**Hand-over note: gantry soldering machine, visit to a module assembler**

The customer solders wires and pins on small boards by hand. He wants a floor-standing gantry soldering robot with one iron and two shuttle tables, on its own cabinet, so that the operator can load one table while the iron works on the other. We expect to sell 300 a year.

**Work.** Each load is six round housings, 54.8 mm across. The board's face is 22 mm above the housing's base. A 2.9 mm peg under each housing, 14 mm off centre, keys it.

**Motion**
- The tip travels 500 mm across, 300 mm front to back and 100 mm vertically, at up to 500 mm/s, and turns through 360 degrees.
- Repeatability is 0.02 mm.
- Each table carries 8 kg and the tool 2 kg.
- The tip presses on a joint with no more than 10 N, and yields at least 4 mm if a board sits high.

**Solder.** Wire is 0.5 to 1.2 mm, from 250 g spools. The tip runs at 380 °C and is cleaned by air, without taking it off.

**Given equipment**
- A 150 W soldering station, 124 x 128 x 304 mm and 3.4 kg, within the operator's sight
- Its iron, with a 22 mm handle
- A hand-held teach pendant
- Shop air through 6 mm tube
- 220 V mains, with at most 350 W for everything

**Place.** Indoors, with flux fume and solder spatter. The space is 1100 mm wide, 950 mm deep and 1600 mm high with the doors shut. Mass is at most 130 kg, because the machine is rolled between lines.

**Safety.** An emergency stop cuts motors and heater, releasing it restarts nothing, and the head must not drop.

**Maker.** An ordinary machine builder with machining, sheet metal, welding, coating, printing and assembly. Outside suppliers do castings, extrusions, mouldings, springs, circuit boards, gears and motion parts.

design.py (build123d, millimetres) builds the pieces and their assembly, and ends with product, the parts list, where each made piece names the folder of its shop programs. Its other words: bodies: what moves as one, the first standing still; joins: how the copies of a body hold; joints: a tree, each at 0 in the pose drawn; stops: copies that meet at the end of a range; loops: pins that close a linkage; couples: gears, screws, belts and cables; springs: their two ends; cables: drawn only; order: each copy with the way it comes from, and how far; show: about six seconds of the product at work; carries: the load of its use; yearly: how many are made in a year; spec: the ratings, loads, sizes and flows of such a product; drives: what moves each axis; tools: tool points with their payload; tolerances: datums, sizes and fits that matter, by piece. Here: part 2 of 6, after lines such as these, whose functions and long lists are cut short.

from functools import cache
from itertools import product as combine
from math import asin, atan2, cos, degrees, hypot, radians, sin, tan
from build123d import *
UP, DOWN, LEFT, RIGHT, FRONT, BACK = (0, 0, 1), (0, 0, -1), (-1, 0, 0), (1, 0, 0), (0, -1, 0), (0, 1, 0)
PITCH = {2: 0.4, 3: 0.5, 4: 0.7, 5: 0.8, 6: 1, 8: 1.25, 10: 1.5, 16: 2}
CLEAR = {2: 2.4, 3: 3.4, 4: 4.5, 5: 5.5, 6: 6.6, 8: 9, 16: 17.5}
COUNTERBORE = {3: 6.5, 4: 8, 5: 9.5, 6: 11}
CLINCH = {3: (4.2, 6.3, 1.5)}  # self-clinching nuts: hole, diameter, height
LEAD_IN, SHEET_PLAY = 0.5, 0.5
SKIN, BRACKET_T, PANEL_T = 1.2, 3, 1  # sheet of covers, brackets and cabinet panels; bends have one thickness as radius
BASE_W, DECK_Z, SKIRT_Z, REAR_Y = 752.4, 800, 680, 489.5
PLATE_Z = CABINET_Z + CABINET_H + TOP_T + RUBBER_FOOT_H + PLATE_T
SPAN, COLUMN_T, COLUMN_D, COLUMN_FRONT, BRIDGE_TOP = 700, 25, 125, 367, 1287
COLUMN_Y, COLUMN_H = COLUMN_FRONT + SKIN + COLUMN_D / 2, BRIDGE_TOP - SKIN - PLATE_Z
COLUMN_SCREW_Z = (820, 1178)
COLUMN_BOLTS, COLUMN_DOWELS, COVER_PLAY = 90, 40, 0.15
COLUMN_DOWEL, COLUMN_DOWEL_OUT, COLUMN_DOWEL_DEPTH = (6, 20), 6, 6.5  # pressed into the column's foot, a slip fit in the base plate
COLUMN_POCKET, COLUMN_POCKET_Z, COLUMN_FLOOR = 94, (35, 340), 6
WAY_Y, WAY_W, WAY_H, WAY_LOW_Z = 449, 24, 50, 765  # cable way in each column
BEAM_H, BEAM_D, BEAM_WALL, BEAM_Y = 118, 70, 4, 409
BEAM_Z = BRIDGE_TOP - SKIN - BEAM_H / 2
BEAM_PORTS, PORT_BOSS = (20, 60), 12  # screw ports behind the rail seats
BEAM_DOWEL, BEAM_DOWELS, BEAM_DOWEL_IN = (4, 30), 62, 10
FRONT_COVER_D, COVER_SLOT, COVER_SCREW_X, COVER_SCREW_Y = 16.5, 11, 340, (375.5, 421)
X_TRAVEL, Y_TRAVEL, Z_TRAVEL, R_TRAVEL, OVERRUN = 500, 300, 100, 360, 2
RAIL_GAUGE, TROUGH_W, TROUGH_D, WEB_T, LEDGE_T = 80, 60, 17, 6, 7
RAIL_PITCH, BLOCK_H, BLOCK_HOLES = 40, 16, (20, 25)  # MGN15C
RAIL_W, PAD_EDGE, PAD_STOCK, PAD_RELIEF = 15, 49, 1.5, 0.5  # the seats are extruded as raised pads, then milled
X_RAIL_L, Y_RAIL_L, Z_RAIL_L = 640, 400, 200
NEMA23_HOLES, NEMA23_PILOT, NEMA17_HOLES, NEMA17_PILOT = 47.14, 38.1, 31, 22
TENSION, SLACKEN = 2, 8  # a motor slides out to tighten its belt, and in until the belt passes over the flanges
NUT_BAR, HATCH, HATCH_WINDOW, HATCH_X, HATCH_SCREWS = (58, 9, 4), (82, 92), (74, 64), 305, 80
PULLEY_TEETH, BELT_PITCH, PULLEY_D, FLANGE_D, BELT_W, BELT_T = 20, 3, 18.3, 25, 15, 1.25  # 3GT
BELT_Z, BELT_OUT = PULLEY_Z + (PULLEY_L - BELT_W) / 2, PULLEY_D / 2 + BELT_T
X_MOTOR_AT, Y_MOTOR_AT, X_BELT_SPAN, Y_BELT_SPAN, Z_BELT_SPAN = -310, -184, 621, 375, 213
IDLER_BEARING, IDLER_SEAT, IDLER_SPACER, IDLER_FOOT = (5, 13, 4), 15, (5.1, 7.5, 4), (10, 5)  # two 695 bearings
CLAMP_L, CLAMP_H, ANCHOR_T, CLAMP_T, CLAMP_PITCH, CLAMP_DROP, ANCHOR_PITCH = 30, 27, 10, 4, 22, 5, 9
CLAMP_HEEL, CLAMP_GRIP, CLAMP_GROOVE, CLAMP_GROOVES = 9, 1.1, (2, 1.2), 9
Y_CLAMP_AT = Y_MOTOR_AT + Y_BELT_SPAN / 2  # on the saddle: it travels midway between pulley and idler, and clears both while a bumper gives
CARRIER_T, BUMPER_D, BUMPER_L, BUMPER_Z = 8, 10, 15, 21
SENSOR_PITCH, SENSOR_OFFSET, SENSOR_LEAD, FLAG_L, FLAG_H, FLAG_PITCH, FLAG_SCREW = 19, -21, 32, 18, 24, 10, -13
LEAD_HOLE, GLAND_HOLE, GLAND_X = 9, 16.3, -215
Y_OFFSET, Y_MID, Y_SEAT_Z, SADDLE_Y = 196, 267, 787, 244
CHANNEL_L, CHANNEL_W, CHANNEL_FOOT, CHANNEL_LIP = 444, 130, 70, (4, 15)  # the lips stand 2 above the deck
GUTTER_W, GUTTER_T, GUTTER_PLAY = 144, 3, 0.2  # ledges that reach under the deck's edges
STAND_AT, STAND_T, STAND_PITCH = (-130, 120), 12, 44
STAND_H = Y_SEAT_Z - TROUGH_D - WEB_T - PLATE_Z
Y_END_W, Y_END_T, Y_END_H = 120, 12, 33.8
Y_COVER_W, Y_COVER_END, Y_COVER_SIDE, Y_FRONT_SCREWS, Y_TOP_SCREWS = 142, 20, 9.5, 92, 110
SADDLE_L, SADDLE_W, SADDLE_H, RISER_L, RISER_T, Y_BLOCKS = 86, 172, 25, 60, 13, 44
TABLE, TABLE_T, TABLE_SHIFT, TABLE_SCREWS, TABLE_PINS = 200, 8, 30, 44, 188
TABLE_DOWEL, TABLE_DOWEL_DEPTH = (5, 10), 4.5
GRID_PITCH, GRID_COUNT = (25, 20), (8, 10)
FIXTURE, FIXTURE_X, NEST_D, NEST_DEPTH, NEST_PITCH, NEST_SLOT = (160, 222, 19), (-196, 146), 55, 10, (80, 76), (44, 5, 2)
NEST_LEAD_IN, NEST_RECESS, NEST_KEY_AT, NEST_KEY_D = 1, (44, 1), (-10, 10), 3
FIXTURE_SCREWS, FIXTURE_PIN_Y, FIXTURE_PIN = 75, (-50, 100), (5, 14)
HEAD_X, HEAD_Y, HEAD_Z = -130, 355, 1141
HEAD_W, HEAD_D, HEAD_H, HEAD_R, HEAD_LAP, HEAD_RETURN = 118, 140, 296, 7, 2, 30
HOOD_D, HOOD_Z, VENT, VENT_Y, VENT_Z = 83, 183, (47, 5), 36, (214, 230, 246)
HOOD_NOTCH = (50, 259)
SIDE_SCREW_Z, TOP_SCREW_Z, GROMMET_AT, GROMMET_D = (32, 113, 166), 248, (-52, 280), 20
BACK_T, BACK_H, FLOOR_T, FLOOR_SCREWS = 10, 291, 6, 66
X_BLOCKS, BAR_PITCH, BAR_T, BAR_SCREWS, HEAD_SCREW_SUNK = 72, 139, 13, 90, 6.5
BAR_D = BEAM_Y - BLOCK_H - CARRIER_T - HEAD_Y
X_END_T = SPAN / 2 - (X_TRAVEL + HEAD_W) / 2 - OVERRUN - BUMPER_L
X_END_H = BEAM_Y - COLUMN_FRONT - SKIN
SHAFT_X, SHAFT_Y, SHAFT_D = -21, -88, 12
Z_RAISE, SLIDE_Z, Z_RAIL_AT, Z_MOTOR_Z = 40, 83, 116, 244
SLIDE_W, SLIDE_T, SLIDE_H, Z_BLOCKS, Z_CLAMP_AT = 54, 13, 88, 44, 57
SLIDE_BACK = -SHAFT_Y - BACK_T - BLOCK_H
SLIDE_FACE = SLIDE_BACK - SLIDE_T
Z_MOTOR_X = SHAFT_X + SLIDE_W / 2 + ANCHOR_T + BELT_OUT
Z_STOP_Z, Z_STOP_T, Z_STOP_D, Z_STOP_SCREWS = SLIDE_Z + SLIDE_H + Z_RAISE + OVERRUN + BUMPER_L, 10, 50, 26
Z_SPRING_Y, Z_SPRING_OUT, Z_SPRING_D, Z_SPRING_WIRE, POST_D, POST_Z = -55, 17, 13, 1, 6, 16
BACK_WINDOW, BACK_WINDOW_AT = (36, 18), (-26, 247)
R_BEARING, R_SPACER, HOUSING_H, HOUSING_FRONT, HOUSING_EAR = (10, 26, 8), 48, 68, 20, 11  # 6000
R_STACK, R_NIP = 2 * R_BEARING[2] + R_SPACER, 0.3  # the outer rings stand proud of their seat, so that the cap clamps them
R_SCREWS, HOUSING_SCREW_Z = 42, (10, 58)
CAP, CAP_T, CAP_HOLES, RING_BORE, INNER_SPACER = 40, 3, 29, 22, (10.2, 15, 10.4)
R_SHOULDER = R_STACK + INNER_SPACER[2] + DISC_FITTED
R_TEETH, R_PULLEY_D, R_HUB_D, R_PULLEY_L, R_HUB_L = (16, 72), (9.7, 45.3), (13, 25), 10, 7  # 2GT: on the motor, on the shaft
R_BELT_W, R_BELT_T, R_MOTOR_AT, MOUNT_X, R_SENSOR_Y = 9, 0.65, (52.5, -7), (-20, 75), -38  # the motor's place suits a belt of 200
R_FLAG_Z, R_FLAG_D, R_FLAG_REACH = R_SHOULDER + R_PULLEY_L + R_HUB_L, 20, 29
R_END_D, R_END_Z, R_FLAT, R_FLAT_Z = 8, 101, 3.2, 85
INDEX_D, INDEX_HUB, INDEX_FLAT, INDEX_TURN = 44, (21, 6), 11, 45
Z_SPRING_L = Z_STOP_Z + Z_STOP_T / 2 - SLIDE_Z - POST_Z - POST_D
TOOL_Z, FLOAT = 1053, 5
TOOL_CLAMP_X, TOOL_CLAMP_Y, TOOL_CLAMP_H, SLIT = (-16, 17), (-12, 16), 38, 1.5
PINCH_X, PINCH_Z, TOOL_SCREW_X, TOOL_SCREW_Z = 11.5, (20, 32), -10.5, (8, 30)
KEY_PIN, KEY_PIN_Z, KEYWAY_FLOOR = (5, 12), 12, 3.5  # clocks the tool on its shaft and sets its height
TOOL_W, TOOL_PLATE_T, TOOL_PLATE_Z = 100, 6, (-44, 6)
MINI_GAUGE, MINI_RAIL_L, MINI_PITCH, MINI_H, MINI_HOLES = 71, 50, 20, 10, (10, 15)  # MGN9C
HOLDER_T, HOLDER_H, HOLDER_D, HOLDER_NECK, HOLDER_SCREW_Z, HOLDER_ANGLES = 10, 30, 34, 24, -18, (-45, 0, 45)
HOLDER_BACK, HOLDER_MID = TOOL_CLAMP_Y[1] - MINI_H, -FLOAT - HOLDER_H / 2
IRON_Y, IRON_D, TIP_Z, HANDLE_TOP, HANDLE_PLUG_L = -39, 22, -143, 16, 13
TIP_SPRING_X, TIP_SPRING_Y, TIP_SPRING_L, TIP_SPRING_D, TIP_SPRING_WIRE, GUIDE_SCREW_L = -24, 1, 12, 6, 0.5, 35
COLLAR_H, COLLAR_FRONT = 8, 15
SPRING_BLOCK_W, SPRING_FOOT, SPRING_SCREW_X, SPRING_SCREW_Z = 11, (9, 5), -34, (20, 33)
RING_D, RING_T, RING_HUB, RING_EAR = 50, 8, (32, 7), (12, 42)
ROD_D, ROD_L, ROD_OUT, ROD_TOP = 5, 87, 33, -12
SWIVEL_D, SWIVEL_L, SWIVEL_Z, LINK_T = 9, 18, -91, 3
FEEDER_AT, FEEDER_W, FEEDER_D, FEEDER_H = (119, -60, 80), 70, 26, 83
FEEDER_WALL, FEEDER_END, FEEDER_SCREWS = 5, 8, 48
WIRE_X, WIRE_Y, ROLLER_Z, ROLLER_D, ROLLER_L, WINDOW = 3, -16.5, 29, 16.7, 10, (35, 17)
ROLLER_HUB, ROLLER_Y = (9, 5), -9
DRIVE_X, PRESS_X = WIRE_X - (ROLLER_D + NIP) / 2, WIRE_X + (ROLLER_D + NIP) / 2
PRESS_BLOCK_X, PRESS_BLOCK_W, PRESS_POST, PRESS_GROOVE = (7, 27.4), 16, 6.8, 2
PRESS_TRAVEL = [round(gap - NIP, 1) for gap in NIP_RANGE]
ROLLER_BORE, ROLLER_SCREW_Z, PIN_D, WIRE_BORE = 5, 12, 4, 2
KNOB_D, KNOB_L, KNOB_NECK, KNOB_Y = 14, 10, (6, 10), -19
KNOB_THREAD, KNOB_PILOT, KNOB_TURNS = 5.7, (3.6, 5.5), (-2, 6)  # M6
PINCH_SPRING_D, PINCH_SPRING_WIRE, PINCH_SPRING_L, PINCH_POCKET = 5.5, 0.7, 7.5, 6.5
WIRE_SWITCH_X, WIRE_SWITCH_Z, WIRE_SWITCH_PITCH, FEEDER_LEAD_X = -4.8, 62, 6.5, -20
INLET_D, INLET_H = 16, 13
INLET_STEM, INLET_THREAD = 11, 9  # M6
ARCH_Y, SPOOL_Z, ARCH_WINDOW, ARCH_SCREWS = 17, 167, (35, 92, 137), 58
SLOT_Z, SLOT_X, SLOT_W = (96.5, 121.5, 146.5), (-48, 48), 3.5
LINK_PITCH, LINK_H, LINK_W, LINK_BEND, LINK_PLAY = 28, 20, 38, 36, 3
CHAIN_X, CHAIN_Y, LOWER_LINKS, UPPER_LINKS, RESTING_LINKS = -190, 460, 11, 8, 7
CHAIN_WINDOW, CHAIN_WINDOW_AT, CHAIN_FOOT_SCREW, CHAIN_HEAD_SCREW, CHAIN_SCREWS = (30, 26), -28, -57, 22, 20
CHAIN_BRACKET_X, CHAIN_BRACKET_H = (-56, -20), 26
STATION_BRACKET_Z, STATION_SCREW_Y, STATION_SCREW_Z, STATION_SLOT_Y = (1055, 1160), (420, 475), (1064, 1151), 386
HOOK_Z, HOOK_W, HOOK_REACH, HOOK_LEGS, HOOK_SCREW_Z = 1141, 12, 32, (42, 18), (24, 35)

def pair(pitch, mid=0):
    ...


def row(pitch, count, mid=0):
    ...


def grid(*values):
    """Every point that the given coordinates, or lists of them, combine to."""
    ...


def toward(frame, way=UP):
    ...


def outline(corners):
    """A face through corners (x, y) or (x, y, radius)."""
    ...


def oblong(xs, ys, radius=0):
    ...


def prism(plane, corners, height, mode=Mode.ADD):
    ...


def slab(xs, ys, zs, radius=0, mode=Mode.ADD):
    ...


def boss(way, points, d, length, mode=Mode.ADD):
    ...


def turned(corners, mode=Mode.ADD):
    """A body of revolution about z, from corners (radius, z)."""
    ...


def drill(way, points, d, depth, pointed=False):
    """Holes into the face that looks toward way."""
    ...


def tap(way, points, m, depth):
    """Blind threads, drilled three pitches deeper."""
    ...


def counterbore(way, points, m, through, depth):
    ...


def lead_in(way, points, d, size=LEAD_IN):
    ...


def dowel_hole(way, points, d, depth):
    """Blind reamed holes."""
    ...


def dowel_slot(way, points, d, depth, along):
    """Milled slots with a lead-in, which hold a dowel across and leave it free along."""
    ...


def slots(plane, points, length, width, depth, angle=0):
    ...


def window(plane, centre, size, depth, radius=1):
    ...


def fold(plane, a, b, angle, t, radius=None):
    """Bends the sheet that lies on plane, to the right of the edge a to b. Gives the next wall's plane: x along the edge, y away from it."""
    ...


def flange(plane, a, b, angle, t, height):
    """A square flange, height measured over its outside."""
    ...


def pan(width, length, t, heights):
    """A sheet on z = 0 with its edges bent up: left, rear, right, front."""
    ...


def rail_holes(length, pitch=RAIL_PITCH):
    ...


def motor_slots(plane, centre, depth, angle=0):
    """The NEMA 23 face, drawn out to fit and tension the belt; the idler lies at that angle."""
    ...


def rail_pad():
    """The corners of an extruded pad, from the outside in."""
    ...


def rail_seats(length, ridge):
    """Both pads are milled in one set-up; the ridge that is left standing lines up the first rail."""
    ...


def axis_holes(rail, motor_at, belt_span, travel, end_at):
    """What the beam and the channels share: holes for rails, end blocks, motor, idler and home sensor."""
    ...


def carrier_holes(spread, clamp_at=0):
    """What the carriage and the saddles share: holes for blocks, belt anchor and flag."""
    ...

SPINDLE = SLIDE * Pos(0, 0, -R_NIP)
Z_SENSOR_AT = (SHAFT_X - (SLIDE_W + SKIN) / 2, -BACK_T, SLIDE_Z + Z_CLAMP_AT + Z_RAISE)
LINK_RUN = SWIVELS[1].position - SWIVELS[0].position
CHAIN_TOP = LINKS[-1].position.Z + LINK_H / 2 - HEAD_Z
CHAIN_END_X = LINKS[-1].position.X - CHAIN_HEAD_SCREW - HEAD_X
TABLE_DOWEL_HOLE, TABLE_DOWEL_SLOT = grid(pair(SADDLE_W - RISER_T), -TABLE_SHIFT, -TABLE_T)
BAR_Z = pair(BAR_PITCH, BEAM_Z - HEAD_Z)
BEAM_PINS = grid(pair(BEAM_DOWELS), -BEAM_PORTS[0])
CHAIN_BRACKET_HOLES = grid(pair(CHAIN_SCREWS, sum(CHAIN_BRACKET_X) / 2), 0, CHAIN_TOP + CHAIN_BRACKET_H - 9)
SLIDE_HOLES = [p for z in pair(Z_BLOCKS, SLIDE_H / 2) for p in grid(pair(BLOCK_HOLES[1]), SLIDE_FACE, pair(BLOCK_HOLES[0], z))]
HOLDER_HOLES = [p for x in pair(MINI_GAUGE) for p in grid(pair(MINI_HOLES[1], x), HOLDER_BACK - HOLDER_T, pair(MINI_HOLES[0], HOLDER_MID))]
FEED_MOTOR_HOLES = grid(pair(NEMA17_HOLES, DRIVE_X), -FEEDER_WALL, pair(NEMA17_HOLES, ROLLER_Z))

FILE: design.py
# ---------------------------------------------------------------- bridge

def column_body(column, side):
    """A column whose outer face looks toward side; the pocket in that face is the cable way."""
    out, face, beam = (side, 0, 0), side * COLUMN_T / 2, BEAM_Z - PLATE_Z
    (y0, y1), (z0, z1), (w0, w1) = pair(COLUMN_POCKET), COLUMN_POCKET_Z, pair(WAY_W, WAY_Y - COLUMN_Y)
    slab(pair(COLUMN_T), pair(COLUMN_D - 2 * COVER_PLAY), (0, COLUMN_H - 2 * COVER_PLAY))
    chamfer(column.faces().sort_by(Axis.X)[min(0, -side)].edges(), LEAD_IN)  # clears the cover's bends
    pocket = [(y0, z0), (y1, z0), (y1, z1), (w1, z1), (w1, beam + WAY_H / 2), (w0, beam + WAY_H / 2), (w0, z1), (y0, z1)]
    for z in (WAY_LOW_Z - PLATE_Z, beam):
        window(Plane.YZ.offset(face), (WAY_Y - COLUMN_Y, z), (WAY_W, WAY_H), -side * COLUMN_T, 7)
    prism(Plane.YZ.offset(face), [(*c, 7) for c in pocket], side * (COLUMN_FLOOR - COLUMN_T), Mode.SUBTRACT)
    counterbore(out, grid(face, [BEAM_Y + y - COLUMN_Y for y in BEAM_PORTS], pair(RAIL_GAUGE, beam)), 6, COLUMN_T, 8)
    drill(out, [(face, BEAM_Y - z - COLUMN_Y, beam + y) for y, z in BEAM_PINS], BEAM_DOWEL[0], COLUMN_T)
    tap(DOWN, grid(0, pair(COLUMN_BOLTS), 0), 8, 18)
    drill(DOWN, grid(0, pair(COLUMN_DOWELS), 0), COLUMN_DOWEL[0], COLUMN_DOWEL[1] - COLUMN_DOWEL_OUT + 2, pointed=True)
    for way in (FRONT, BACK):
        tap(way, grid(0, way[1] * (COLUMN_D / 2 - COVER_PLAY), [z - PLATE_Z for z in COLUMN_SCREW_Z]), 4, 8)


def make_left_column():
    with BuildPart() as column:
        column_body(column, -1)
        tap(LEFT, grid(-COLUMN_T / 2, [y - COLUMN_Y for y in STATION_SCREW_Y], [z - PLATE_Z for z in STATION_SCREW_Z]), 5, 11)
    return column.part


def make_right_column():
    with BuildPart() as column:
        column_body(column, 1)
        tap(RIGHT, grid(COLUMN_T / 2, 0, [HOOK_Z + z - PLATE_Z for z in HOOK_SCREW_Z]), 4, 9)
    return column.part


def column_cover_body(side):
    """Wraps the outer face, front, rear and top of a column; it shares the column's origin."""
    face = Plane((side * COLUMN_T / 2, 0, 0), x_dir=(0, side, 0), z_dir=(side, 0, 0))
    half, top, low, depth = COLUMN_D / 2 - SKIN, COLUMN_H - SKIN, 0.5, COLUMN_T + SKIN
    prism(face, oblong((-half, half), (SKIRT_Z - PLATE_Z, top)), SKIN)
    for a, b in (((-half, low), (-half, top)), ((-half, top), (half, top)), ((half, top), (half, low))):
        flange(face, a, b, -90, SKIN, depth)
    drill(FRONT, grid(0, -COLUMN_D / 2 - SKIN, [z - PLATE_Z for z in COLUMN_SCREW_Z]), CLEAR[4], COLUMN_D + 2 * SKIN)


def make_left_column_cover():
    with BuildPart() as cover:
        column_cover_body(-1)
        drill(RIGHT, grid(-COLUMN_T / 2, [y - COLUMN_Y for y in STATION_SCREW_Y], [z - PLATE_Z for z in STATION_SCREW_Z]), CLEAR[5], SKIN)
    return cover.part


def make_right_column_cover():
    with BuildPart() as cover:
        column_cover_body(1)
        drill(LEFT, grid(COLUMN_T / 2, 0, [HOOK_Z + z - PLATE_Z for z in HOOK_SCREW_Z]), CLEAR[4], SKIN)
    return cover.part


def beam_section():
    """Two box cells with screw ports, joined by the web that carries motor and idler."""
    inner, outer, port = TROUGH_W / 2, BEAM_H / 2, RAIL_GAUGE / 2
    wall, rib, floor = inner + BEAM_WALL, port + PORT_BOSS / 2, BEAM_WALL - BEAM_D
    (near, far), r = BEAM_PORTS, PORT_BOSS / 2
    void = [(wall, -LEDGE_T, 1), (wall, r - near, 1), (rib, r - near, 5), (rib, -r - near, 5), (wall, -r - near, 1), (wall, r - far, 1),
            (rib, r - far, 5), (rib, floor, 1), (outer - BEAM_WALL, floor, 1), (outer - BEAM_WALL, -LEDGE_T, 1)]
    with BuildSketch() as section:
        add(outline([(inner, -BEAM_D, 1), (outer, -BEAM_D, 1), (outer, -PAD_RELIEF, 1), *rail_pad()]))
        add(outline(oblong((0, inner), (-TROUGH_D - WEB_T, -TROUGH_D))))
        add(outline(void), mode=Mode.SUBTRACT)
        with Locations((port, -near), (port, -far)):
            Circle((6 - PITCH[6]) / 2, mode=Mode.SUBTRACT)
        mirror(about=Plane.YZ)
    return section.sketch


def make_beam():
    top = Plane.XZ.offset(TROUGH_W / 2)
    with BuildPart() as beam:
        extrude(Plane.YZ * beam_section(), SPAN / 2, both=True)
        rail_seats(SPAN, X_TRAVEL)
        axis_holes(X_RAIL_L, X_MOTOR_AT, X_BELT_SPAN, X_TRAVEL, (SPAN - X_END_T) / 2)
        for way in (LEFT, RIGHT):
            drill(way, grid(way[0] * SPAN / 2, pair(RAIL_GAUGE), [-z for z in BEAM_PORTS]), 6, 16)
            drill(way, [(way[0] * SPAN / 2, y, z) for y, z in BEAM_PINS], BEAM_DOWEL[0], BEAM_DOWEL_IN + 1, pointed=True)
        for way in (FRONT, BACK):
            drill(way, grid(pair(2 * COVER_SCREW_X), way[1] * BEAM_H / 2, BEAM_Y - COVER_SCREW_Y[1]), 3, BEAM_WALL)
        drill(FRONT, grid(-CHAIN_X - CHAIN_FOOT_SCREW, -BEAM_H / 2, pair(CHAIN_SCREWS, BEAM_Y - CHAIN_Y)), 3, BEAM_WALL)
        window(top, (-CHAIN_X - CHAIN_WINDOW_AT, BEAM_Y - CHAIN_Y), CHAIN_WINDOW, (BEAM_H - TROUGH_W) / 2, 7)
    return beam.part


def make_beam_front_cover():
    half, end = BEAM_H / 2 - SKIN, (SPAN - SHEET_PLAY) / 2
    with BuildPart() as cover:
        slab((-end, end), (-half, half), (0, SKIN))
        for side in (-1, 1):
            flange(Plane.XY, (-side * end, side * half), (side * end, side * half), 90, SKIN, FRONT_COVER_D)
        drill(BACK, grid(pair(2 * COVER_SCREW_X), BEAM_H / 2 + SKIN, COVER_SCREW_Y[0] - COLUMN_FRONT), CLEAR[3], BEAM_H + 2 * SKIN)
    return cover.part


def make_beam_rear_cover():
    half, end, rear = BEAM_H / 2 - SKIN, (SPAN - SHEET_PLAY) / 2, COLUMN_FRONT + COLUMN_D + 2 * SKIN
    with BuildPart() as cover:
        slab((-end, end), (-half, half), (0, SKIN))
        for side in (-1, 1):
            flange(Plane.XY, (-side * end, side * half), (side * end, side * half), 90, SKIN, rear - COLUMN_FRONT - FRONT_COVER_D - COVER_SLOT)
        drill(BACK, grid(pair(2 * COVER_SCREW_X), BEAM_H / 2 + SKIN, rear - COVER_SCREW_Y[1]), CLEAR[3], BEAM_H + 2 * SKIN)
        drill(FRONT, grid(CHAIN_X + CHAIN_FOOT_SCREW, BEAM_H / 2, pair(CHAIN_SCREWS, rear - CHAIN_Y)), CLEAR[3], SKIN)
        window(Plane.XZ.offset(-BEAM_H / 2 - SKIN), (CHAIN_X + CHAIN_WINDOW_AT, rear - CHAIN_Y), CHAIN_WINDOW, SKIN, 7)
        drill(DOWN, [(GLAND_X, 0, 0)], GLAND_HOLE, SKIN)  # for the iron's lead
        window(Plane.XY, (HATCH_X, 0), HATCH_WINDOW, SKIN, 3)  # the X motor is tensioned and changed through it
        drill(DOWN, grid(HATCH_X, pair(HATCH_SCREWS), 0), CLINCH[3][0], SKIN)
    return cover.part


def make_motor_hatch():
    """Closes the rear cover behind the X motor"""
    with BuildPart() as hatch:
        slab(pair(HATCH[0]), pair(HATCH[1]), (0, SKIN), 4)
        drill(DOWN, grid(0, pair(HATCH_SCREWS), 0), CLEAR[3], SKIN)
    return hatch.part


def make_nut_bar():
    """Lies in the beam's front trough and takes two of the X motor's screws, so that one key from behind is enough"""
    length, width, t = NUT_BAR
    with BuildPart() as bar:
        slab(pair(length), pair(width), (0, t), 2)
        drill(DOWN, grid(pair(NEMA23_HOLES), 0, 0), 4, t)
    return bar.part


def make_x_end_block():
    with BuildPart() as block:
        slab(pair(X_END_T), pair(BEAM_H), (0, X_END_H))
        chamfer(block.edges().filter_by(Axis.X).group_by(Axis.Z)[-1], 1.5)
        counterbore(UP, grid(0, pair(RAIL_GAUGE), X_END_H), 4, X_END_H, 12)
        tap(RIGHT, [(X_END_T / 2, 0, BUMPER_Z)], 4, 8)
        for way in (FRONT, BACK):
            tap(way, [((SPAN - X_END_T) / 2 - COVER_SCREW_X, way[1] * BEAM_H / 2, BEAM_Y - COVER_SCREW_Y[0])], 3, 7)
    return block.part


def make_carriage():
    with BuildPart() as plate:
        slab(pair(HEAD_W), pair(BAR_PITCH + BAR_T), (0, CARRIER_T), 2)
        carrier_holes(X_BLOCKS)
        drill(UP, grid(pair(BAR_SCREWS), pair(BAR_PITCH), CARRIER_T), 5, CARRIER_T)
        drill(UP, grid(0, pair(BAR_PITCH), CARRIER_T), 6, CARRIER_T)
        lead_in(UP, grid(0, pair(BAR_PITCH), CARRIER_T), 6)
    return plate.part


def make_carriage_bar():
    with BuildPart() as bar:
        slab(pair(HEAD_W - 2), pair(BAR_T), (0, BAR_D), 2)
        drill(UP, grid(pair(BAR_SCREWS), 0, BAR_D), CLEAR[5], BAR_D)
        drill(UP, [(0, 0, BAR_D)], 6, BAR_D)
        lead_in(DOWN, [(0, 0, 0)], 6)
    return bar.part


# ---------------------------------------------------------------- pieces that the belt axes share

def make_sleeve(bore, outside, length):
    with BuildPart() as sleeve:
        with BuildSketch():
            Circle(outside / 2)
            Circle(bore / 2, mode=Mode.SUBTRACT)
        extrude(amount=length)
    return sleeve.part


def make_idler_foot():
    """Broad on the web, against the belt's pull; its nose bears on the inner ring alone."""
    (bore, nose, _), (d, height) = IDLER_SPACER, IDLER_FOOT
    with BuildPart() as foot:
        turned([(bore / 2, 0), (d / 2, 0), (d / 2, height - 1), (nose / 2, height - 1), (nose / 2, height), (bore / 2, height)])
    return foot.part


def make_idler_spacer():
    return make_sleeve(*IDLER_SPACER)


def make_idler_sleeve():
    return make_sleeve(*IDLER_SPACER[:2], IDLER_SEAT - 2 * IDLER_BEARING[2])


def make_belt_anchor():
    with BuildPart() as anchor:
        slab(pair(CLAMP_L), (0, ANCHOR_T), (-CLAMP_H, 0))
        drill(FRONT, grid(pair(CLAMP_PITCH), 0, -CLAMP_DROP), 3, ANCHOR_T)
        tap(UP, grid(pair(ANCHOR_PITCH), ANCHOR_T / 2, 0), 3, 7)
    return anchor.part


def make_belt_clamp():
    """Its grooves take the belt's teeth; its heel meets the anchor once the belt's back is squeezed."""
    with BuildPart() as clamp:
        slab(pair(CLAMP_L), (-CLAMP_GRIP - CLAMP_T, -CLAMP_GRIP), (-CLAMP_H, 0))
        slab(pair(CLAMP_L), (-CLAMP_GRIP, 0), (-CLAMP_HEEL, 0))
        slots(Plane.XZ.offset(CLAMP_GRIP), grid(row(BELT_PITCH, CLAMP_GROOVES), -CLAMP_HEEL - 1 - CLAMP_H / 2), CLAMP_H, *CLAMP_GROOVE, angle=90)
        drill(BACK, grid(pair(CLAMP_PITCH), 0, -CLAMP_DROP), CLEAR[3], CLAMP_GRIP + CLAMP_T)
    return clamp.part


def make_home_flag():
    foot, start = Plane.XY.offset(-SKIN), 1.5 * SKIN
    with BuildPart() as flag:
        prism(foot, oblong(pair(FLAG_L), (start, FLAG_SCREW - SENSOR_OFFSET + 5)), SKIN)
        flange(foot, (FLAG_L / 2, start), (-FLAG_L / 2, start), -90, SKIN, FLAG_H)
        drill(UP, grid(pair(FLAG_PITCH), FLAG_SCREW - SENSOR_OFFSET, 0), CLEAR[3], SKIN)
    return flag.part


# ---------------------------------------------------------------- Y modules

def channel_section():
    """Lip and ledge on each side shut the deck's opening against solder that rolls toward it."""
    inner, foot, outer, (lip_w, lip_h) = TROUGH_W / 2, CHANNEL_FOOT / 2, CHANNEL_W / 2, CHANNEL_LIP
    edge, ledge = GUTTER_W / 2, DECK_Z - SKIN - GUTTER_PLAY - Y_SEAT_Z
    side = [(foot, -TROUGH_D - WEB_T), (foot, -LEDGE_T), (outer, -LEDGE_T), (outer, ledge - GUTTER_T), (edge, ledge - GUTTER_T), (edge, ledge), (outer, ledge),
            (outer, lip_h), (outer - lip_w, lip_h), (outer - lip_w, -PAD_RELIEF)]
    right = [(y, z, 1) for y, z in side] + rail_pad() + [(inner, -TROUGH_D, 1)]
    return outline(right + [(-y, *rest) for y, *rest in reversed(right)])


def make_y_channel():
    with BuildPart() as channel:
        extrude(Plane.YZ * channel_section(), CHANNEL_L / 2, both=True)
        rail_seats(CHANNEL_L, Y_RAIL_L)
        axis_holes(Y_RAIL_L, Y_MOTOR_AT, Y_BELT_SPAN, Y_TRAVEL, (CHANNEL_L - Y_END_T) / 2)
        drill(UP, grid(STAND_AT, pair(STAND_PITCH), -TROUGH_D), CLEAR[5], WEB_T)
    return channel.part


def make_y_stand():
    with BuildPart() as stand:
        slab(pair(CHANNEL_FOOT), pair(STAND_T), (0, STAND_H))
        tap(UP, grid(pair(STAND_PITCH), 0, STAND_H), 5, 12)
        tap(DOWN, grid(pair(STAND_PITCH), 0, 0), 5, 12)
    return stand.part


def make_y_end_block():
    with BuildPart() as block:
        slab(pair(Y_END_T), pair(Y_END_W), (0, Y_END_H))
        for x in pair(Y_END_T):  # rebates clear the cover's bends
            slab(pair(2 * SKIN, x), pair(Y_END_W), (Y_END_H - SKIN, Y_END_H), mode=Mode.SUBTRACT)
        counterbore(UP, grid(0, pair(RAIL_GAUGE), Y_END_H), 4, Y_END_H, 5)
        drill(RIGHT, grid(Y_END_T / 2, row(Y_FRONT_SCREWS / 2, 3), BUMPER_Z), 4, Y_END_T)
        tap(UP, grid(0, pair(Y_TOP_SCREWS), Y_END_H), 3, 7)
    return block.part


def make_y_cover():
    """Built upside down; its front is toward +y."""
    with BuildPart() as cover:
        pan(Y_COVER_W, CHANNEL_L + SHEET_PLAY + 2 * SKIN, SKIN, [Y_COVER_SIDE, Y_COVER_END] * 2)
        drill(FRONT, grid(pair(Y_FRONT_SCREWS), (CHANNEL_L + SHEET_PLAY) / 2, Y_END_H + SKIN - BUMPER_Z), CLEAR[4], SKIN)
        drill(DOWN, grid(pair(Y_TOP_SCREWS), (Y_END_T + SHEET_PLAY - CHANNEL_L) / 2, 0), CLEAR[3], SKIN)
    return cover.part


def make_saddle():
    """Passes under the edges of the Y cover and rises beside it."""
    waist = RAIL_GAUGE / 2 + 19
    quarter = [(SADDLE_L / 2, waist, 3), (RISER_L / 2, waist, 7), (RISER_L / 2, SADDLE_W / 2, 1)]
    half = quarter + [(-x, y, r) for x, y, r in reversed(quarter)]
    with BuildPart() as saddle:
        prism(Plane.XY, half + [(-x, -y, r) for x, y, r in half], SADDLE_H)
        slab(pair(SADDLE_L), pair(SADDLE_W - 2 * RISER_T), (CARRIER_T, SADDLE_H), mode=Mode.SUBTRACT)
        carrier_holes(Y_BLOCKS, Y_CLAMP_AT)
        tap(UP, grid(pair(TABLE_SCREWS), pair(SADDLE_W - RISER_T), SADDLE_H), 4, 9)
        dowel_hole(UP, grid(0, pair(SADDLE_W - RISER_T), SADDLE_H), TABLE_DOWEL[0], 7)
    return saddle.part


def make_table():
    with BuildPart() as table:
        slab(pair(TABLE), pair(TABLE), (-TABLE_T, 0), 2)
        drill(UP, grid(row(GRID_PITCH[0], GRID_COUNT[0]), row(GRID_PITCH[1], GRID_COUNT[1]), 0), 4, TABLE_T)  # M4 grid
        counterbore(UP, grid(pair(SADDLE_W - RISER_T), pair(TABLE_SCREWS, -TABLE_SHIFT), 0), 4, TABLE_T, 4.5)
        drill(UP, grid(pair(TABLE_PINS), pair(TABLE_SCREWS, -TABLE_SHIFT), 0), 3, TABLE_T)
        dowel_hole(DOWN, [TABLE_DOWEL_HOLE], TABLE_DOWEL[0], TABLE_DOWEL_DEPTH)  # a hole and a slot take the saddle's two dowels
        dowel_slot(DOWN, [TABLE_DOWEL_SLOT], TABLE_DOWEL[0], TABLE_DOWEL_DEPTH, RIGHT)
        drill(UP, grid([x - mid for x, mid in zip(FIXTURE_X, pair(2 * Y_OFFSET))], [y - TABLE_SHIFT for y in FIXTURE_PIN_Y], 0), FIXTURE_PIN[0], TABLE_T)
    return table.part


def make_fixture():
    """The small hole in each nest keys the work."""
    (width, length, height), nests = FIXTURE, grid(pair(NEST_PITCH[0]), row(NEST_PITCH[1], 3), FIXTURE[2])
    pin_d, pin_depth = FIXTURE_PIN[0], FIXTURE_PIN[1] - TABLE_T + 1
    with BuildPart() as fixture:
        slab(pair(width), pair(length), (0, height), 4)
        drill(UP, nests, NEST_D, NEST_DEPTH)
        lead_in(UP, nests, NEST_D, NEST_LEAD_IN)
        drill(UP, nests, NEST_RECESS[0], NEST_DEPTH + NEST_RECESS[1])
        drill(UP, [Vector(nest) + Vector(NEST_KEY_AT) for nest in nests], NEST_KEY_D, height)
        slots(Plane.XY.offset(height - NEST_SLOT[2]), grid(pair(NEST_PITCH[0]), pair(NEST_PITCH[1])), *NEST_SLOT)
        counterbore(UP, grid(pair(FIXTURE_SCREWS), 0, height - NEST_DEPTH), 4, height - NEST_DEPTH, 4.5)
        dowel_hole(DOWN, [(0, FIXTURE_PIN_Y[0], 0)], pin_d, pin_depth)  # a hole and a slot take the table's two pins
        slots(Plane.XY, [(0, FIXTURE_PIN_Y[1])], 2 * pin_d, pin_d, pin_depth, 90)
    return fixture.part


# ---------------------------------------------------------------- head

def make_back_plate():
    half = HEAD_W / 2 - COVER_PLAY
    with BuildPart() as plate:
        prism(Plane.XZ, oblong((-half, half), (FLOOR_T, BACK_H)), BACK_T)
        motor_slots(Plane.XZ, (Z_MOTOR_X, Z_MOTOR_Z), BACK_T, -90)
        slots(Plane.XZ, [BACK_WINDOW_AT], *BACK_WINDOW, BACK_T)
        counterbore(FRONT, grid(pair(BAR_SCREWS), -BACK_T, BAR_Z), 5, BACK_T, HEAD_SCREW_SUNK)
        drill(FRONT, grid(0, -BACK_T, BAR_Z), 6, BACK_T)
        lead_in(BACK, grid(0, 0, BAR_Z), 6)
        drill(FRONT, grid(SHAFT_X, -BACK_T, [Z_RAIL_AT + z for z in rail_holes(Z_RAIL_L)]), 3, BACK_T)
        drill(FRONT, grid(*Z_SENSOR_AT[:2], pair(SENSOR_PITCH, Z_SENSOR_AT[2])), 3, BACK_T)
        drill(FRONT, [(Z_MOTOR_X, -BACK_T, Z_MOTOR_Z - Z_BELT_SPAN)], 5, BACK_T)
        drill(FRONT, [(Z_MOTOR_X, -BACK_T, Z_MOTOR_Z - Z_BELT_SPAN)], COUNTERBORE[6], BACK_T - WEB_T)
        drill(FRONT, grid(pair(ANCHOR_PITCH), -BACK_T, BEAM_Z - HEAD_Z - BELT_OUT - ANCHOR_T / 2), COUNTERBORE[3], BACK_T)  # a key reaches the X belt's anchor
        drill(FRONT, grid(pair(Z_STOP_SCREWS, SHAFT_X), -BACK_T, Z_STOP_Z + Z_STOP_T / 2), CLEAR[4], BACK_T)
        drill(BACK, CHAIN_BRACKET_HOLES, 4, BACK_T)
        tap(DOWN, grid(pair(FLOOR_SCREWS), -BACK_T / 2, FLOOR_T), 4, 8)
        for way in (LEFT, RIGHT):
            tap(way, grid(way[0] * half, -BACK_T / 2, SIDE_SCREW_Z), 3, 7)
            tap(way, [(way[0] * half, -BACK_T / 2, TOP_SCREW_Z)], 4, 8)
    return plate.part


def make_head_floor():
    (x0, x1), front = pair(HEAD_W - 1), SKIN + 0.5 - HEAD_D
    with BuildPart() as floor:
        prism(Plane.XY, [(x0, front, HEAD_R), (x1, front, HEAD_R), (x1, 0, 1), (x0, 0, 1)], FLOOR_T)
        drill(DOWN, [(SHAFT_X, SHAFT_Y, 0)], SHAFT_D + 3, FLOOR_T)
        drill(DOWN, [(SHAFT_X, Z_SPRING_Y, 0)], 4, FLOOR_T)
        drill(DOWN, grid(pair(FLOOR_SCREWS), -BACK_T / 2, 0), CLEAR[4], FLOOR_T)
    return floor.part


def head_side(x, front):
    """A side of the head cover, with the vented hood that reaches back over the beam."""
    plane, top, rear = Plane.YZ.offset(x), HEAD_H - SKIN, HOOD_D - SKIN
    prism(plane, [(front, 0), (HEAD_LAP, 0, 2), (HEAD_LAP, HOOD_Z, 4), (rear, HOOD_Z), (rear, top, SKIN), (front, top)], SKIN)
    slots(plane, grid(VENT_Y, VENT_Z), *VENT, SKIN)
    drill(LEFT, grid(x, -BACK_T / 2, SIDE_SCREW_Z), CLEAR[3], SKIN)
    drill(LEFT, [(x, -BACK_T / 2, TOP_SCREW_Z)], CLEAR[4], SKIN)


def make_head_cover():
    """Front and left side; the right side is butt-welded to the short return and ground flush."""
    face, half, top = Plane.XZ.offset(HEAD_D - SKIN), HEAD_W / 2 - HEAD_R, HEAD_H - SKIN
    with BuildPart() as cover:
        prism(face, oblong((-half, half), (0, top)), SKIN)
        fold(face, (-half, 0), (-half, top), -90, SKIN, HEAD_R)
        head_side(-HEAD_W / 2 - SKIN, HEAD_R + SKIN - HEAD_D)
        back = fold(face, (half, top), (half, 0), -90, SKIN, HEAD_R)
        prism(back, oblong((0, top), (0, HEAD_RETURN - HEAD_R - SKIN)), SKIN)
    return cover.part


def make_head_cover_side():
    with BuildPart() as cover:
        head_side(0, HEAD_RETURN - HEAD_D)
        drill(LEFT, [(0, *GROMMET_AT)], GROMMET_D, SKIN)
    return cover.part


def make_head_cover_top():
    (x0, x1), plane, rear = pair(HEAD_W + 2 * SKIN), Plane.XY.offset(-SKIN), HOOD_D - 2 * SKIN
    low, notch = HEAD_H - HOOD_Z - 2 * SKIN, HEAD_H - HOOD_NOTCH[1] - 2 * SKIN
    with BuildPart() as cover:
        prism(plane, [(x0, -HEAD_D, HEAD_R + SKIN), (x1, -HEAD_D, HEAD_R + SKIN), (x1, rear), (x0, rear)], SKIN)
        back = fold(plane, (x0, rear), (x1, rear), -90, SKIN)
        prism(back, [(0, 0), (x1 - x0, 0), (x1 - x0, low), (HOOD_NOTCH[0], low, 2), (HOOD_NOTCH[0], notch, 4), (0, notch)], SKIN)
    return cover.part


def make_z_stop():
    with BuildPart() as stop:
        slab(pair(SLIDE_W), (-Z_STOP_D, 0), (0, Z_STOP_T), 1)
        drill(DOWN, [(0, -BLOCK_H - SLIDE_T / 2, 0)], 4, Z_STOP_T)
        tap(BACK, grid(pair(Z_STOP_SCREWS), 0, Z_STOP_T / 2), 4, 12)
        tap(RIGHT, [(SLIDE_W / 2, Z_SPRING_Y + BACK_T, Z_STOP_T / 2)], 4, 9)
    return stop.part

def make_z_slide():
    with BuildPart() as slide:
        slab(pair(SLIDE_W), (SLIDE_FACE, SLIDE_BACK), (0, SLIDE_H))
        counterbore(FRONT, SLIDE_HOLES, 3, SLIDE_T, SLIDE_T - 4.5)
        counterbore(BACK, grid(pair(R_SCREWS), SLIDE_BACK, HOUSING_SCREW_Z), 4, SLIDE_T, 4.5)
        tap(LEFT, grid(-SLIDE_W / 2, SLIDE_FACE + SLIDE_T / 2, pair(FLAG_PITCH, Z_CLAMP_AT)), 3, 6)
    return slide.part


def make_z_flag():
    with BuildPart() as flag:
        slab(pair(FLAG_L), (-5, SLIDE_T / 2 + 7), (0, SKIN), 1)
        drill(DOWN, grid(pair(FLAG_PITCH), 0, 0), CLEAR[3], SKIN)
    return flag.part


def make_r_housing():
    """Its ear reaches out to the Z belt's anchor."""
    (x0, x1), ear = pair(SLIDE_W), SLIDE_FACE - HOUSING_EAR
    with BuildPart() as housing:
        prism(Plane.XY, [(x0, -HOUSING_FRONT, 6), (x1, -HOUSING_FRONT), (x1, ear), (x1 + ANCHOR_T, ear), (x1 + ANCHOR_T, SLIDE_FACE), (x0, SLIDE_FACE, 1)], HOUSING_H)
        drill(DOWN, [(0, 0, 0)], RING_BORE, HOUSING_H)
        drill(DOWN, [(0, 0, 0)], R_BEARING[1], R_STACK - R_NIP)  # H7 seat of two 6000 bearings
        lead_in(DOWN, [(0, 0, 0)], R_BEARING[1])
        for way, z in ((DOWN, 0), (UP, HOUSING_H)):
            tap(way, grid(pair(CAP_HOLES), pair(CAP_HOLES), z), 3, 9)
        tap(BACK, grid(pair(R_SCREWS), SLIDE_FACE, HOUSING_SCREW_Z), 4, 9)
        drill(BACK, grid(x1 + ANCHOR_T / 2, SLIDE_FACE, pair(ANCHOR_PITCH, Z_CLAMP_AT)), CLEAR[3], HOUSING_EAR)
        tap(RIGHT, [(x1, Z_SPRING_Y - SHAFT_Y, POST_Z)], 4, 9)
    return housing.part


def make_bearing_cap():
    with BuildPart() as cap:
        with BuildSketch():
            RectangleRounded(CAP, CAP, 3)
            Circle(RING_BORE / 2, mode=Mode.SUBTRACT)
            with GridLocations(CAP_HOLES, CAP_HOLES, 2, 2):
                Circle(CLEAR[3] / 2, mode=Mode.SUBTRACT)
        extrude(amount=CAP_T)
    return cap.part


def make_inner_spacer():
    return make_sleeve(*INNER_SPACER)


def make_outer_spacer():
    return make_sleeve(RING_BORE, R_BEARING[1] - 0.2, R_SPACER)


def make_r_motor_mount():
    """Lies on the housing; the R motor hangs under it in slots, and its flange carries both sensors."""
    (x0, x1), (x, y), edge, beam = MOUNT_X, R_MOTOR_AT, R_SENSOR_Y + BRACKET_T, R_FLAG_Z + SKIN / 2 - R_NIP - HOUSING_H
    with BuildPart() as mount:
        prism(Plane.XY, [(x0, edge), (x1, edge), (x1, CAP / 2, 3), (x0, CAP / 2, 3)], BRACKET_T)
        flange(Plane.XY, (x1, edge), (x0, edge), 90, BRACKET_T, R_END_Z - HOUSING_H)
        drill(DOWN, [(0, 0, 0)], RING_BORE, BRACKET_T)
        drill(DOWN, grid(pair(CAP_HOLES), pair(CAP_HOLES), 0), CLEAR[3], BRACKET_T)
        slots(Plane.XY, [R_MOTOR_AT], NEMA17_PILOT + 0.4 + 2 * TENSION, NEMA17_PILOT + 0.4, BRACKET_T)  # NEMA 17 face
        slots(Plane.XY, grid(pair(NEMA17_HOLES, x), pair(NEMA17_HOLES, y)), CLEAR[3] + 2 * TENSION, CLEAR[3], BRACKET_T)
        drill(BACK, grid(pair(SENSOR_PITCH) + pair(SENSOR_PITCH, x), R_SENSOR_Y, beam), 3, BRACKET_T)
    return mount.part


def make_r_flag():
    """A half disc: its edge is home, in the middle of the travel."""
    with BuildPart() as flag:
        with BuildSketch():
            Circle(R_FLAG_REACH)
            Rectangle(2 * R_FLAG_REACH, R_FLAG_REACH, align=(Align.CENTER, Align.MAX), mode=Mode.SUBTRACT)
            Circle(R_FLAG_D / 2)
            Circle(R_END_D / 2 + 0.1, mode=Mode.SUBTRACT)
            with Locations((0, R_FLAT + 0.1)):  # keys it to the shaft's flat
                Rectangle(R_END_D, 2, align=(Align.CENTER, Align.MIN))
        extrude(amount=SKIN)
    return flag.part


def make_index_flag():
    """Sits on the motor's pulley. That makes four and a half turns from end to end, so the flag is in its sensor at one end of R and out of it at the other."""
    (hub_d, hub_l), bore = INDEX_HUB, R_HUB_D[0] / 2
    with BuildPart() as flag:
        turned([(bore, -hub_l), (hub_d / 2, -hub_l), (hub_d / 2, 0), (INDEX_D / 2, 0), (INDEX_D / 2, SKIN), (bore, SKIN)])
        slab(pair(INDEX_D), (-INDEX_D / 2, -INDEX_FLAT), (0, SKIN), mode=Mode.SUBTRACT)
        drill(FRONT, [(0, -hub_d / 2, -hub_l / 2)], 3, hub_d / 2)
    return flag.part


def make_tool_shaft():
    """The origin is the shoulder under the lower bearing. The journal is ground to h5; the M8 x 1 thread takes the lock nut."""
    low, r, journal, end = TOOL_Z - SPINDLE.position.Z, SHAFT_D / 2, R_BEARING[0] / 2, R_END_D / 2
    with BuildPart() as shaft:
        turned([(0, low), (r - LEAD_IN, low), (r, low + LEAD_IN), (r, 0), (journal, 0), (journal, R_SHOULDER - 0.3), (journal - 0.3, R_SHOULDER),
                (end, R_SHOULDER), (end, R_END_Z - LEAD_IN), (end - LEAD_IN, R_END_Z), (0, R_END_Z)])
        slab(pair(SHAFT_D), (R_FLAT, r), (R_FLAT_Z, R_END_Z), mode=Mode.SUBTRACT)
        slots(Plane.XZ.offset(-r), [(0, low)], 2 * KEY_PIN_Z + KEY_PIN[0], KEY_PIN[0], r - KEYWAY_FLOOR, 90)
    return shaft.part


def make_chain_bracket():
    (x0, x1), (y0, y1), reach = CHAIN_BRACKET_X, pair(LINK_W, CHAIN_Y - HEAD_Y), CHAIN_END_X + 8
    with BuildPart() as bracket:
        prism(Plane.XY, [(x0, 2 * BRACKET_T), (x1, 2 * BRACKET_T), (x1, y0, 2), (reach, y0, 3), (reach, y1, 3), (x0, y1, 3)], BRACKET_T)
        flange(Plane.XY, (x1, 2 * BRACKET_T), (x0, 2 * BRACKET_T), 90, BRACKET_T, CHAIN_BRACKET_H)
        drill(FRONT, [(x, 0, z - CHAIN_TOP) for x, _, z in CHAIN_BRACKET_HOLES], CLEAR[4], BRACKET_T)
        drill(DOWN, grid(CHAIN_END_X, pair(CHAIN_SCREWS, CHAIN_Y - HEAD_Y), 0), CLEAR[3], BRACKET_T)
    return bracket.part


def make_z_spring():
    """Its hooks go through the eyes of the two posts; drawn as a plain tube"""
    return make_sleeve(Z_SPRING_D - 2 * Z_SPRING_WIRE, Z_SPRING_D, Z_SPRING_L)


# ---------------------------------------------------------------- tool

def make_shaft_clamp():
    front, back = TOOL_CLAMP_Y
    with BuildPart() as clamp:
        slab(TOOL_CLAMP_X, TOOL_CLAMP_Y, (0, TOOL_CLAMP_H), 1)
        drill(UP, [(0, 0, TOOL_CLAMP_H)], SHAFT_D, TOOL_CLAMP_H)
        lead_in(UP, [(0, 0, TOOL_CLAMP_H)], SHAFT_D)
        slab((0, TOOL_CLAMP_X[1]), pair(SLIT), (0, TOOL_CLAMP_H), mode=Mode.SUBTRACT)
        counterbore(FRONT, grid(PINCH_X, front, PINCH_Z), 4, -front, 4.5)
        drill(BACK, grid(PINCH_X, back, PINCH_Z), 4, back)
        tap(BACK, grid(TOOL_SCREW_X, back, TOOL_SCREW_Z), 4, 8)
        drill(BACK, [(0, back, KEY_PIN_Z)], KEY_PIN[0], back)
    return clamp.part


def make_tool_plate():
    (x0, x1), (z0, z1), step = pair(TOOL_W), TOOL_PLATE_Z, TOOL_CLAMP_X[1]
    with BuildPart() as plate:
        prism(Plane.XZ, [(x0, z0, 5), (x1, z0, 5), (x1, z1, 5), (step, z1, 4.5), (step, TOOL_CLAMP_H, 1), (x0, TOOL_CLAMP_H, 4)], -TOOL_PLATE_T)
        drill(FRONT, grid(pair(MINI_GAUGE), 0, [(z0 + z1) / 2 + z for z in rail_holes(MINI_RAIL_L, MINI_PITCH)]), 3, TOOL_PLATE_T)
        drill(FRONT, grid(SPRING_SCREW_X, 0, SPRING_SCREW_Z), 3, TOOL_PLATE_T)
        drill(FRONT, grid(TOOL_SCREW_X, 0, TOOL_SCREW_Z), CLEAR[4], TOOL_PLATE_T)
    return plate.part


def make_iron_holder():
    front = HOLDER_BACK - HOLDER_T
    with BuildPart() as holder:
        with BuildSketch(Plane.XY.offset(-FLOAT)) as plan:
            with Locations((0, front + HOLDER_T / 2)):
                RectangleRounded(TOOL_W - 2, HOLDER_T, 1.5)
            with Locations((0, (front + IRON_Y) / 2)):
                Rectangle(HOLDER_NECK, front - IRON_Y)
            with Locations((0, IRON_Y)):
                Circle(HOLDER_D / 2)
            fillet([v for v in plan.vertices() if abs(abs(v.X) - HOLDER_NECK / 2) < 0.01], 6.5)
        extrude(amount=-HOLDER_H)
        drill(UP, [(0, IRON_Y, -FLOAT)], IRON_D, HOLDER_H)
        lead_in(UP, [(0, IRON_Y, -FLOAT)], IRON_D)
        counterbore(FRONT, HOLDER_HOLES, 3, HOLDER_T, 4.5)
        tap(UP, [(TIP_SPRING_X, TIP_SPRING_Y, -FLOAT)], 3, 5)
        for angle in HOLDER_ANGLES:
            boss(toward(Rot(0, 0, angle), FRONT), [(0, IRON_Y, HOLDER_SCREW_Z)], 4, HOLDER_D, Mode.SUBTRACT)
    return holder.part


def make_spring_block():
    """The origin is the foot of the spring's guide."""
    (x0, x1), back = pair(SPRING_BLOCK_W), TOOL_CLAMP_Y[1] - TIP_SPRING_Y
    toe, step, seat, top = x0 - SPRING_FOOT[0], back - SPRING_FOOT[1], COLLAR_H + TIP_SPRING_L, TOOL_CLAMP_H + FLOAT
    with BuildPart() as block:
        prism(Plane.XY.offset(seat), [(x0, x0), (x1, x0), (x1, back), (toe, back), (toe, step), (x0, step)], top - seat)
        drill(UP, [(0, 0, top)], 4.3, top)
        drill(UP, [(0, 0, top)], COUNTERBORE[4], top - GUIDE_SCREW_L)
        drill(BACK, grid(SPRING_SCREW_X - TIP_SPRING_X, back, [z + FLOAT for z in SPRING_SCREW_Z]), CLEAR[3], SPRING_FOOT[1])
    return block.part


def make_spring_collar():
    """The tip spring's lower seat; screwed fast higher up the guide, it raises the tip's force."""
    half = SPRING_BLOCK_W / 2
    with BuildPart() as collar:
        slab((-half, half), (-COLLAR_FRONT, HOLDER_BACK - TIP_SPRING_Y), (0, COLLAR_H), 1)
        drill(UP, [(0, 0, COLLAR_H)], 4.1, COLLAR_H)
        drill(FRONT, [(0, -COLLAR_FRONT, COLLAR_H / 2)], 4, COLLAR_FRONT)
    return collar.part


def make_tip_spring():
    """Drawn as a plain tube"""
    return make_sleeve(TIP_SPRING_D - 2 * TIP_SPRING_WIRE, TIP_SPRING_D, TIP_SPRING_L)


def make_guide_ring():
    (hub_d, hub_h), (ear_w, ear_l) = RING_HUB, RING_EAR
    with BuildPart() as ring:
        with BuildSketch() as plan:
            Circle(RING_D / 2)
            RectangleRounded(ear_w, ear_l, 2, align=(Align.CENTER, Align.MAX))
            fillet([v for v in plan.vertices() if -RING_D / 2 < v.Y < -hub_d / 2], 4.5)
        extrude(amount=RING_T)
        boss(UP, [(0, 0, RING_T)], hub_d, hub_h)
        drill(UP, [(0, 0, RING_T + hub_h)], IRON_D, RING_T + hub_h)
        lead_in(UP, [(0, 0, RING_T + hub_h)], IRON_D)
        drill(UP, [(0, -ROD_OUT, RING_T)], ROD_D + 0.1, RING_T)
        drill(FRONT, [(0, -ear_l, RING_T / 2)], 3, ear_l - ROD_OUT)
        drill(BACK, [(0, hub_d / 2, RING_T + hub_h / 2)], 3, hub_d / 2)
    return ring.part


def make_guide_rod():
    with BuildPart() as rod:
        Cylinder(ROD_D / 2, ROD_L, align=(Align.CENTER, Align.CENTER, Align.MAX))
        chamfer(rod.edges().filter_by(GeomType.CIRCLE), LEAD_IN)
    return rod.part


def make_swivel():
    with BuildPart() as swivel:
        Cylinder(SWIVEL_D / 2, SWIVEL_L)
        chamfer(swivel.edges().filter_by(GeomType.CIRCLE), LEAD_IN)
        drill(UP, [(0, 0, SWIVEL_L / 2)], 3, SWIVEL_L)
        drill(RIGHT, [(SWIVEL_D / 2, 0, 0)], ROD_D + 0.1, SWIVEL_D)
    return swivel.part


def make_guide_link():
    with BuildPart() as link:
        with BuildSketch():
            with Locations((LINK_RUN.length / 2, 0)):
                SlotCenterToCenter(LINK_RUN.length, SWIVEL_D + 1)
        extrude(amount=LINK_T)
        drill(DOWN, grid((0, LINK_RUN.length), 0, 0), CLEAR[3], LINK_T)
    return link.part


# ---------------------------------------------------------------- wire feeder

def make_feeder_body():
    floor = Plane.XZ.offset(FEEDER_WALL)
    with BuildPart() as body:
        prism(Plane.XZ, oblong(pair(FEEDER_W), (0, FEEDER_H), 1), FEEDER_D)
        slab(pair(FEEDER_W), (-FEEDER_D, SKIN - FEEDER_D), (0, SKIN), mode=Mode.SUBTRACT)  # clears the cover's bend
        window(floor, (0, FEEDER_H / 2), (FEEDER_W - 2 * FEEDER_WALL, FEEDER_H - 2 * FEEDER_END), FEEDER_D, 4.5)
        prism(floor, oblong([x + travel for x, travel in zip(PRESS_BLOCK_X, PRESS_TRAVEL)], pair(PRESS_BLOCK_W, ROLLER_Z), 2.3), -PRESS_GROOVE, Mode.SUBTRACT)
        drill(BACK, [(DRIVE_X, 0, ROLLER_Z)], NEMA17_PILOT + 0.1, FEEDER_WALL)  # NEMA 17 face
        lead_in(BACK, [(DRIVE_X, 0, ROLLER_Z)], NEMA17_PILOT + 0.1)
        drill(FRONT, FEED_MOTOR_HOLES, CLEAR[3], FEEDER_WALL)
        drill(BACK, grid(WIRE_SWITCH_X, 0, pair(WIRE_SWITCH_PITCH, WIRE_SWITCH_Z)), 2, FEEDER_WALL)
        drill(BACK, [(FEEDER_LEAD_X, 0, WIRE_SWITCH_Z)], LEAD_HOLE, FEEDER_WALL)
        drill(RIGHT, [(FEEDER_W / 2, KNOB_Y, ROLLER_Z)], KNOB_NECK[0], FEEDER_WALL)
        for way, z in ((UP, FEEDER_H), (DOWN, 0)):
            drill(way, [(WIRE_X, WIRE_Y, z)], 6, FEEDER_END)
            drill(way, grid(pair(FEEDER_SCREWS), -FEEDER_D / 2, z), 3, FEEDER_END)
    return body.part


def make_feeder_cover():
    face = Plane.XZ.offset(FEEDER_D)
    with BuildPart() as cover:
        prism(face, oblong(pair(FEEDER_W), (SKIN, FEEDER_H)), SKIN)
        flange(face, (FEEDER_W / 2, SKIN), (-FEEDER_W / 2, SKIN), -90, SKIN, FEEDER_D - 4)
        window(face, (WIRE_X, ROLLER_Z), WINDOW, SKIN, 3)
        drill(UP, grid(pair(FEEDER_SCREWS), -FEEDER_D / 2, 0), CLEAR[3], SKIN)
        drill(UP, [(WIRE_X, WIRE_Y, 0)], CLEAR[6], SKIN)
    return cover.part


def make_feeder_foot():
    """Holds the cover's flange against the feeder's underside."""
    with BuildPart() as foot:
        slab(pair(FEEDER_W), (-FEEDER_D - SKIN, 0), (0, BRACKET_T), 1)
        drill(DOWN, grid(pair(FEEDER_SCREWS), -FEEDER_D / 2, 0), CLEAR[3], BRACKET_T)
        drill(DOWN, [(WIRE_X, WIRE_Y, 0)], CLEAR[6], BRACKET_T)
    return foot.part


def make_pressure_block():
    """Slides in the groove of the feeder's floor; the origin is the foot of the roller's pin."""
    x0, x1 = (x - PRESS_X for x in PRESS_BLOCK_X)
    floor = FEEDER_WALL - PRESS_GROOVE
    base, top = -ROLLER_Y - floor - 0.1, FEEDER_D - floor - 0.1
    with BuildPart() as block:
        slab((x0, x1), pair(PRESS_BLOCK_W - 0.1), (0, top), 2.5)
        slab((x0, x1 - PRESS_POST), pair(PRESS_BLOCK_W), (base, top), mode=Mode.SUBTRACT)
        drill(UP, [(0, 0, base)], PIN_D, base)
        drill(RIGHT, [(FEEDER_W / 2 - PRESS_X, 0, -KNOB_Y - floor)], PINCH_POCKET, KNOB_THREAD + PINCH_SPRING_L)
    return block.part


def make_pinch_spring():
    """Presses the idling roller onto the wire, whatever its size; drawn as a plain tube"""
    return make_sleeve(PINCH_SPRING_D - 2 * PINCH_SPRING_WIRE, PINCH_SPRING_D, PINCH_SPRING_L)


def make_roller_pin():
    """Pressed into the pressure block up to its shoulder; the roller runs above."""
    run, head, low, top = ROLLER_BORE / 2 - 0.02, 3.5, -5.5, ROLLER_HUB[1] + ROLLER_L + 0.1
    with BuildPart() as pin:
        turned([(0, low), (PIN_D / 2 - 0.3, low), (PIN_D / 2 + 0.015, low + 0.3), (PIN_D / 2 + 0.015, -0.1), (run, -0.1), (run, top), (head, top), (head, top + 1), (0, top + 1)])
    return pin.part


def make_feed_roller():
    """Knurled where the wire runs."""
    hub_d, hub_l = ROLLER_HUB
    top = hub_l + ROLLER_L
    with BuildPart() as roller:
        turned([(ROLLER_BORE / 2, 0), (hub_d / 2 - 0.3, 0), (hub_d / 2, 0.3), (hub_d / 2, hub_l), (ROLLER_D / 2, hub_l), (ROLLER_D / 2, top - LEAD_IN),
                (ROLLER_D / 2 - LEAD_IN, top), (ROLLER_BORE / 2, top)])
        drill(RIGHT, [(ROLLER_D / 2, 0, ROLLER_SCREW_Z)], 3, ROLLER_D / 2)
    return roller.part


def make_feeder_knob():
    """A thumb screw in the feeder's wall that sets the pinch spring's force; its pilot meets the block before the spring closes up."""
    (neck_d, neck_l), (pilot_d, pilot_l), r = KNOB_NECK, KNOB_PILOT, KNOB_D / 2
    tip, top = -KNOB_THREAD - pilot_l, neck_l + KNOB_L
    with BuildPart() as knob:
        turned([(0, tip), (pilot_d / 2 - LEAD_IN, tip), (pilot_d / 2, tip + LEAD_IN), (pilot_d / 2, -KNOB_THREAD), (neck_d / 2, -KNOB_THREAD), (neck_d / 2, neck_l),
                (r - LEAD_IN, neck_l), (r, neck_l + LEAD_IN), (r, top - LEAD_IN), (r - LEAD_IN, top), (0, top)])
    return knob.part


def make_wire_inlet():
    stem, r = 6 / 2, INLET_D / 2
    with BuildPart() as inlet:
        turned([(WIRE_BORE / 2, -INLET_STEM), (stem - LEAD_IN, -INLET_STEM), (stem, LEAD_IN - INLET_STEM), (stem, 0), (r, 0), (r, INLET_H - LEAD_IN),
                (r - LEAD_IN, INLET_H), (WIRE_BORE / 2 + 2, INLET_H), (WIRE_BORE / 2, INLET_H - 2)])
    return inlet.part


def make_spool_arch():
    """Carries the spool; the feeder hangs under its foot."""
    foot, (x0, x1), (width, low, high) = Plane.XY.offset(FEEDER_H), pair(FEEDER_W), ARCH_WINDOW
    edge, face = ARCH_Y - BRACKET_T, Plane.XZ.offset(-ARCH_Y - BRACKET_T)
    with BuildPart() as arch:
        prism(foot, [(x0, -FEEDER_D - SKIN, 1), (x1, -FEEDER_D - SKIN, 1), (x1, edge), (x0, edge)], BRACKET_T)
        flange(foot, (x0, edge), (x1, edge), 90, BRACKET_T, SPOOL_Z - FEEDER_H)
        boss(BACK, [(0, ARCH_Y, SPOOL_Z)], FEEDER_W, BRACKET_T)
        window(face, (0, (low + high) / 2), (width, high - low), BRACKET_T, 3)
        drill(FRONT, [(0, ARCH_Y, SPOOL_Z)], CLEAR[5], BRACKET_T)
        drill(FRONT, grid(pair(ARCH_SCREWS), ARCH_Y, SLOT_Z[:2]), CLEAR[3], BRACKET_T)
        drill(DOWN, grid(pair(FEEDER_SCREWS), -FEEDER_D / 2, FEEDER_H), CLEAR[3], BRACKET_T)
        drill(DOWN, [(WIRE_X, WIRE_Y, FEEDER_H)], CLEAR[6], BRACKET_T)
    return arch.part
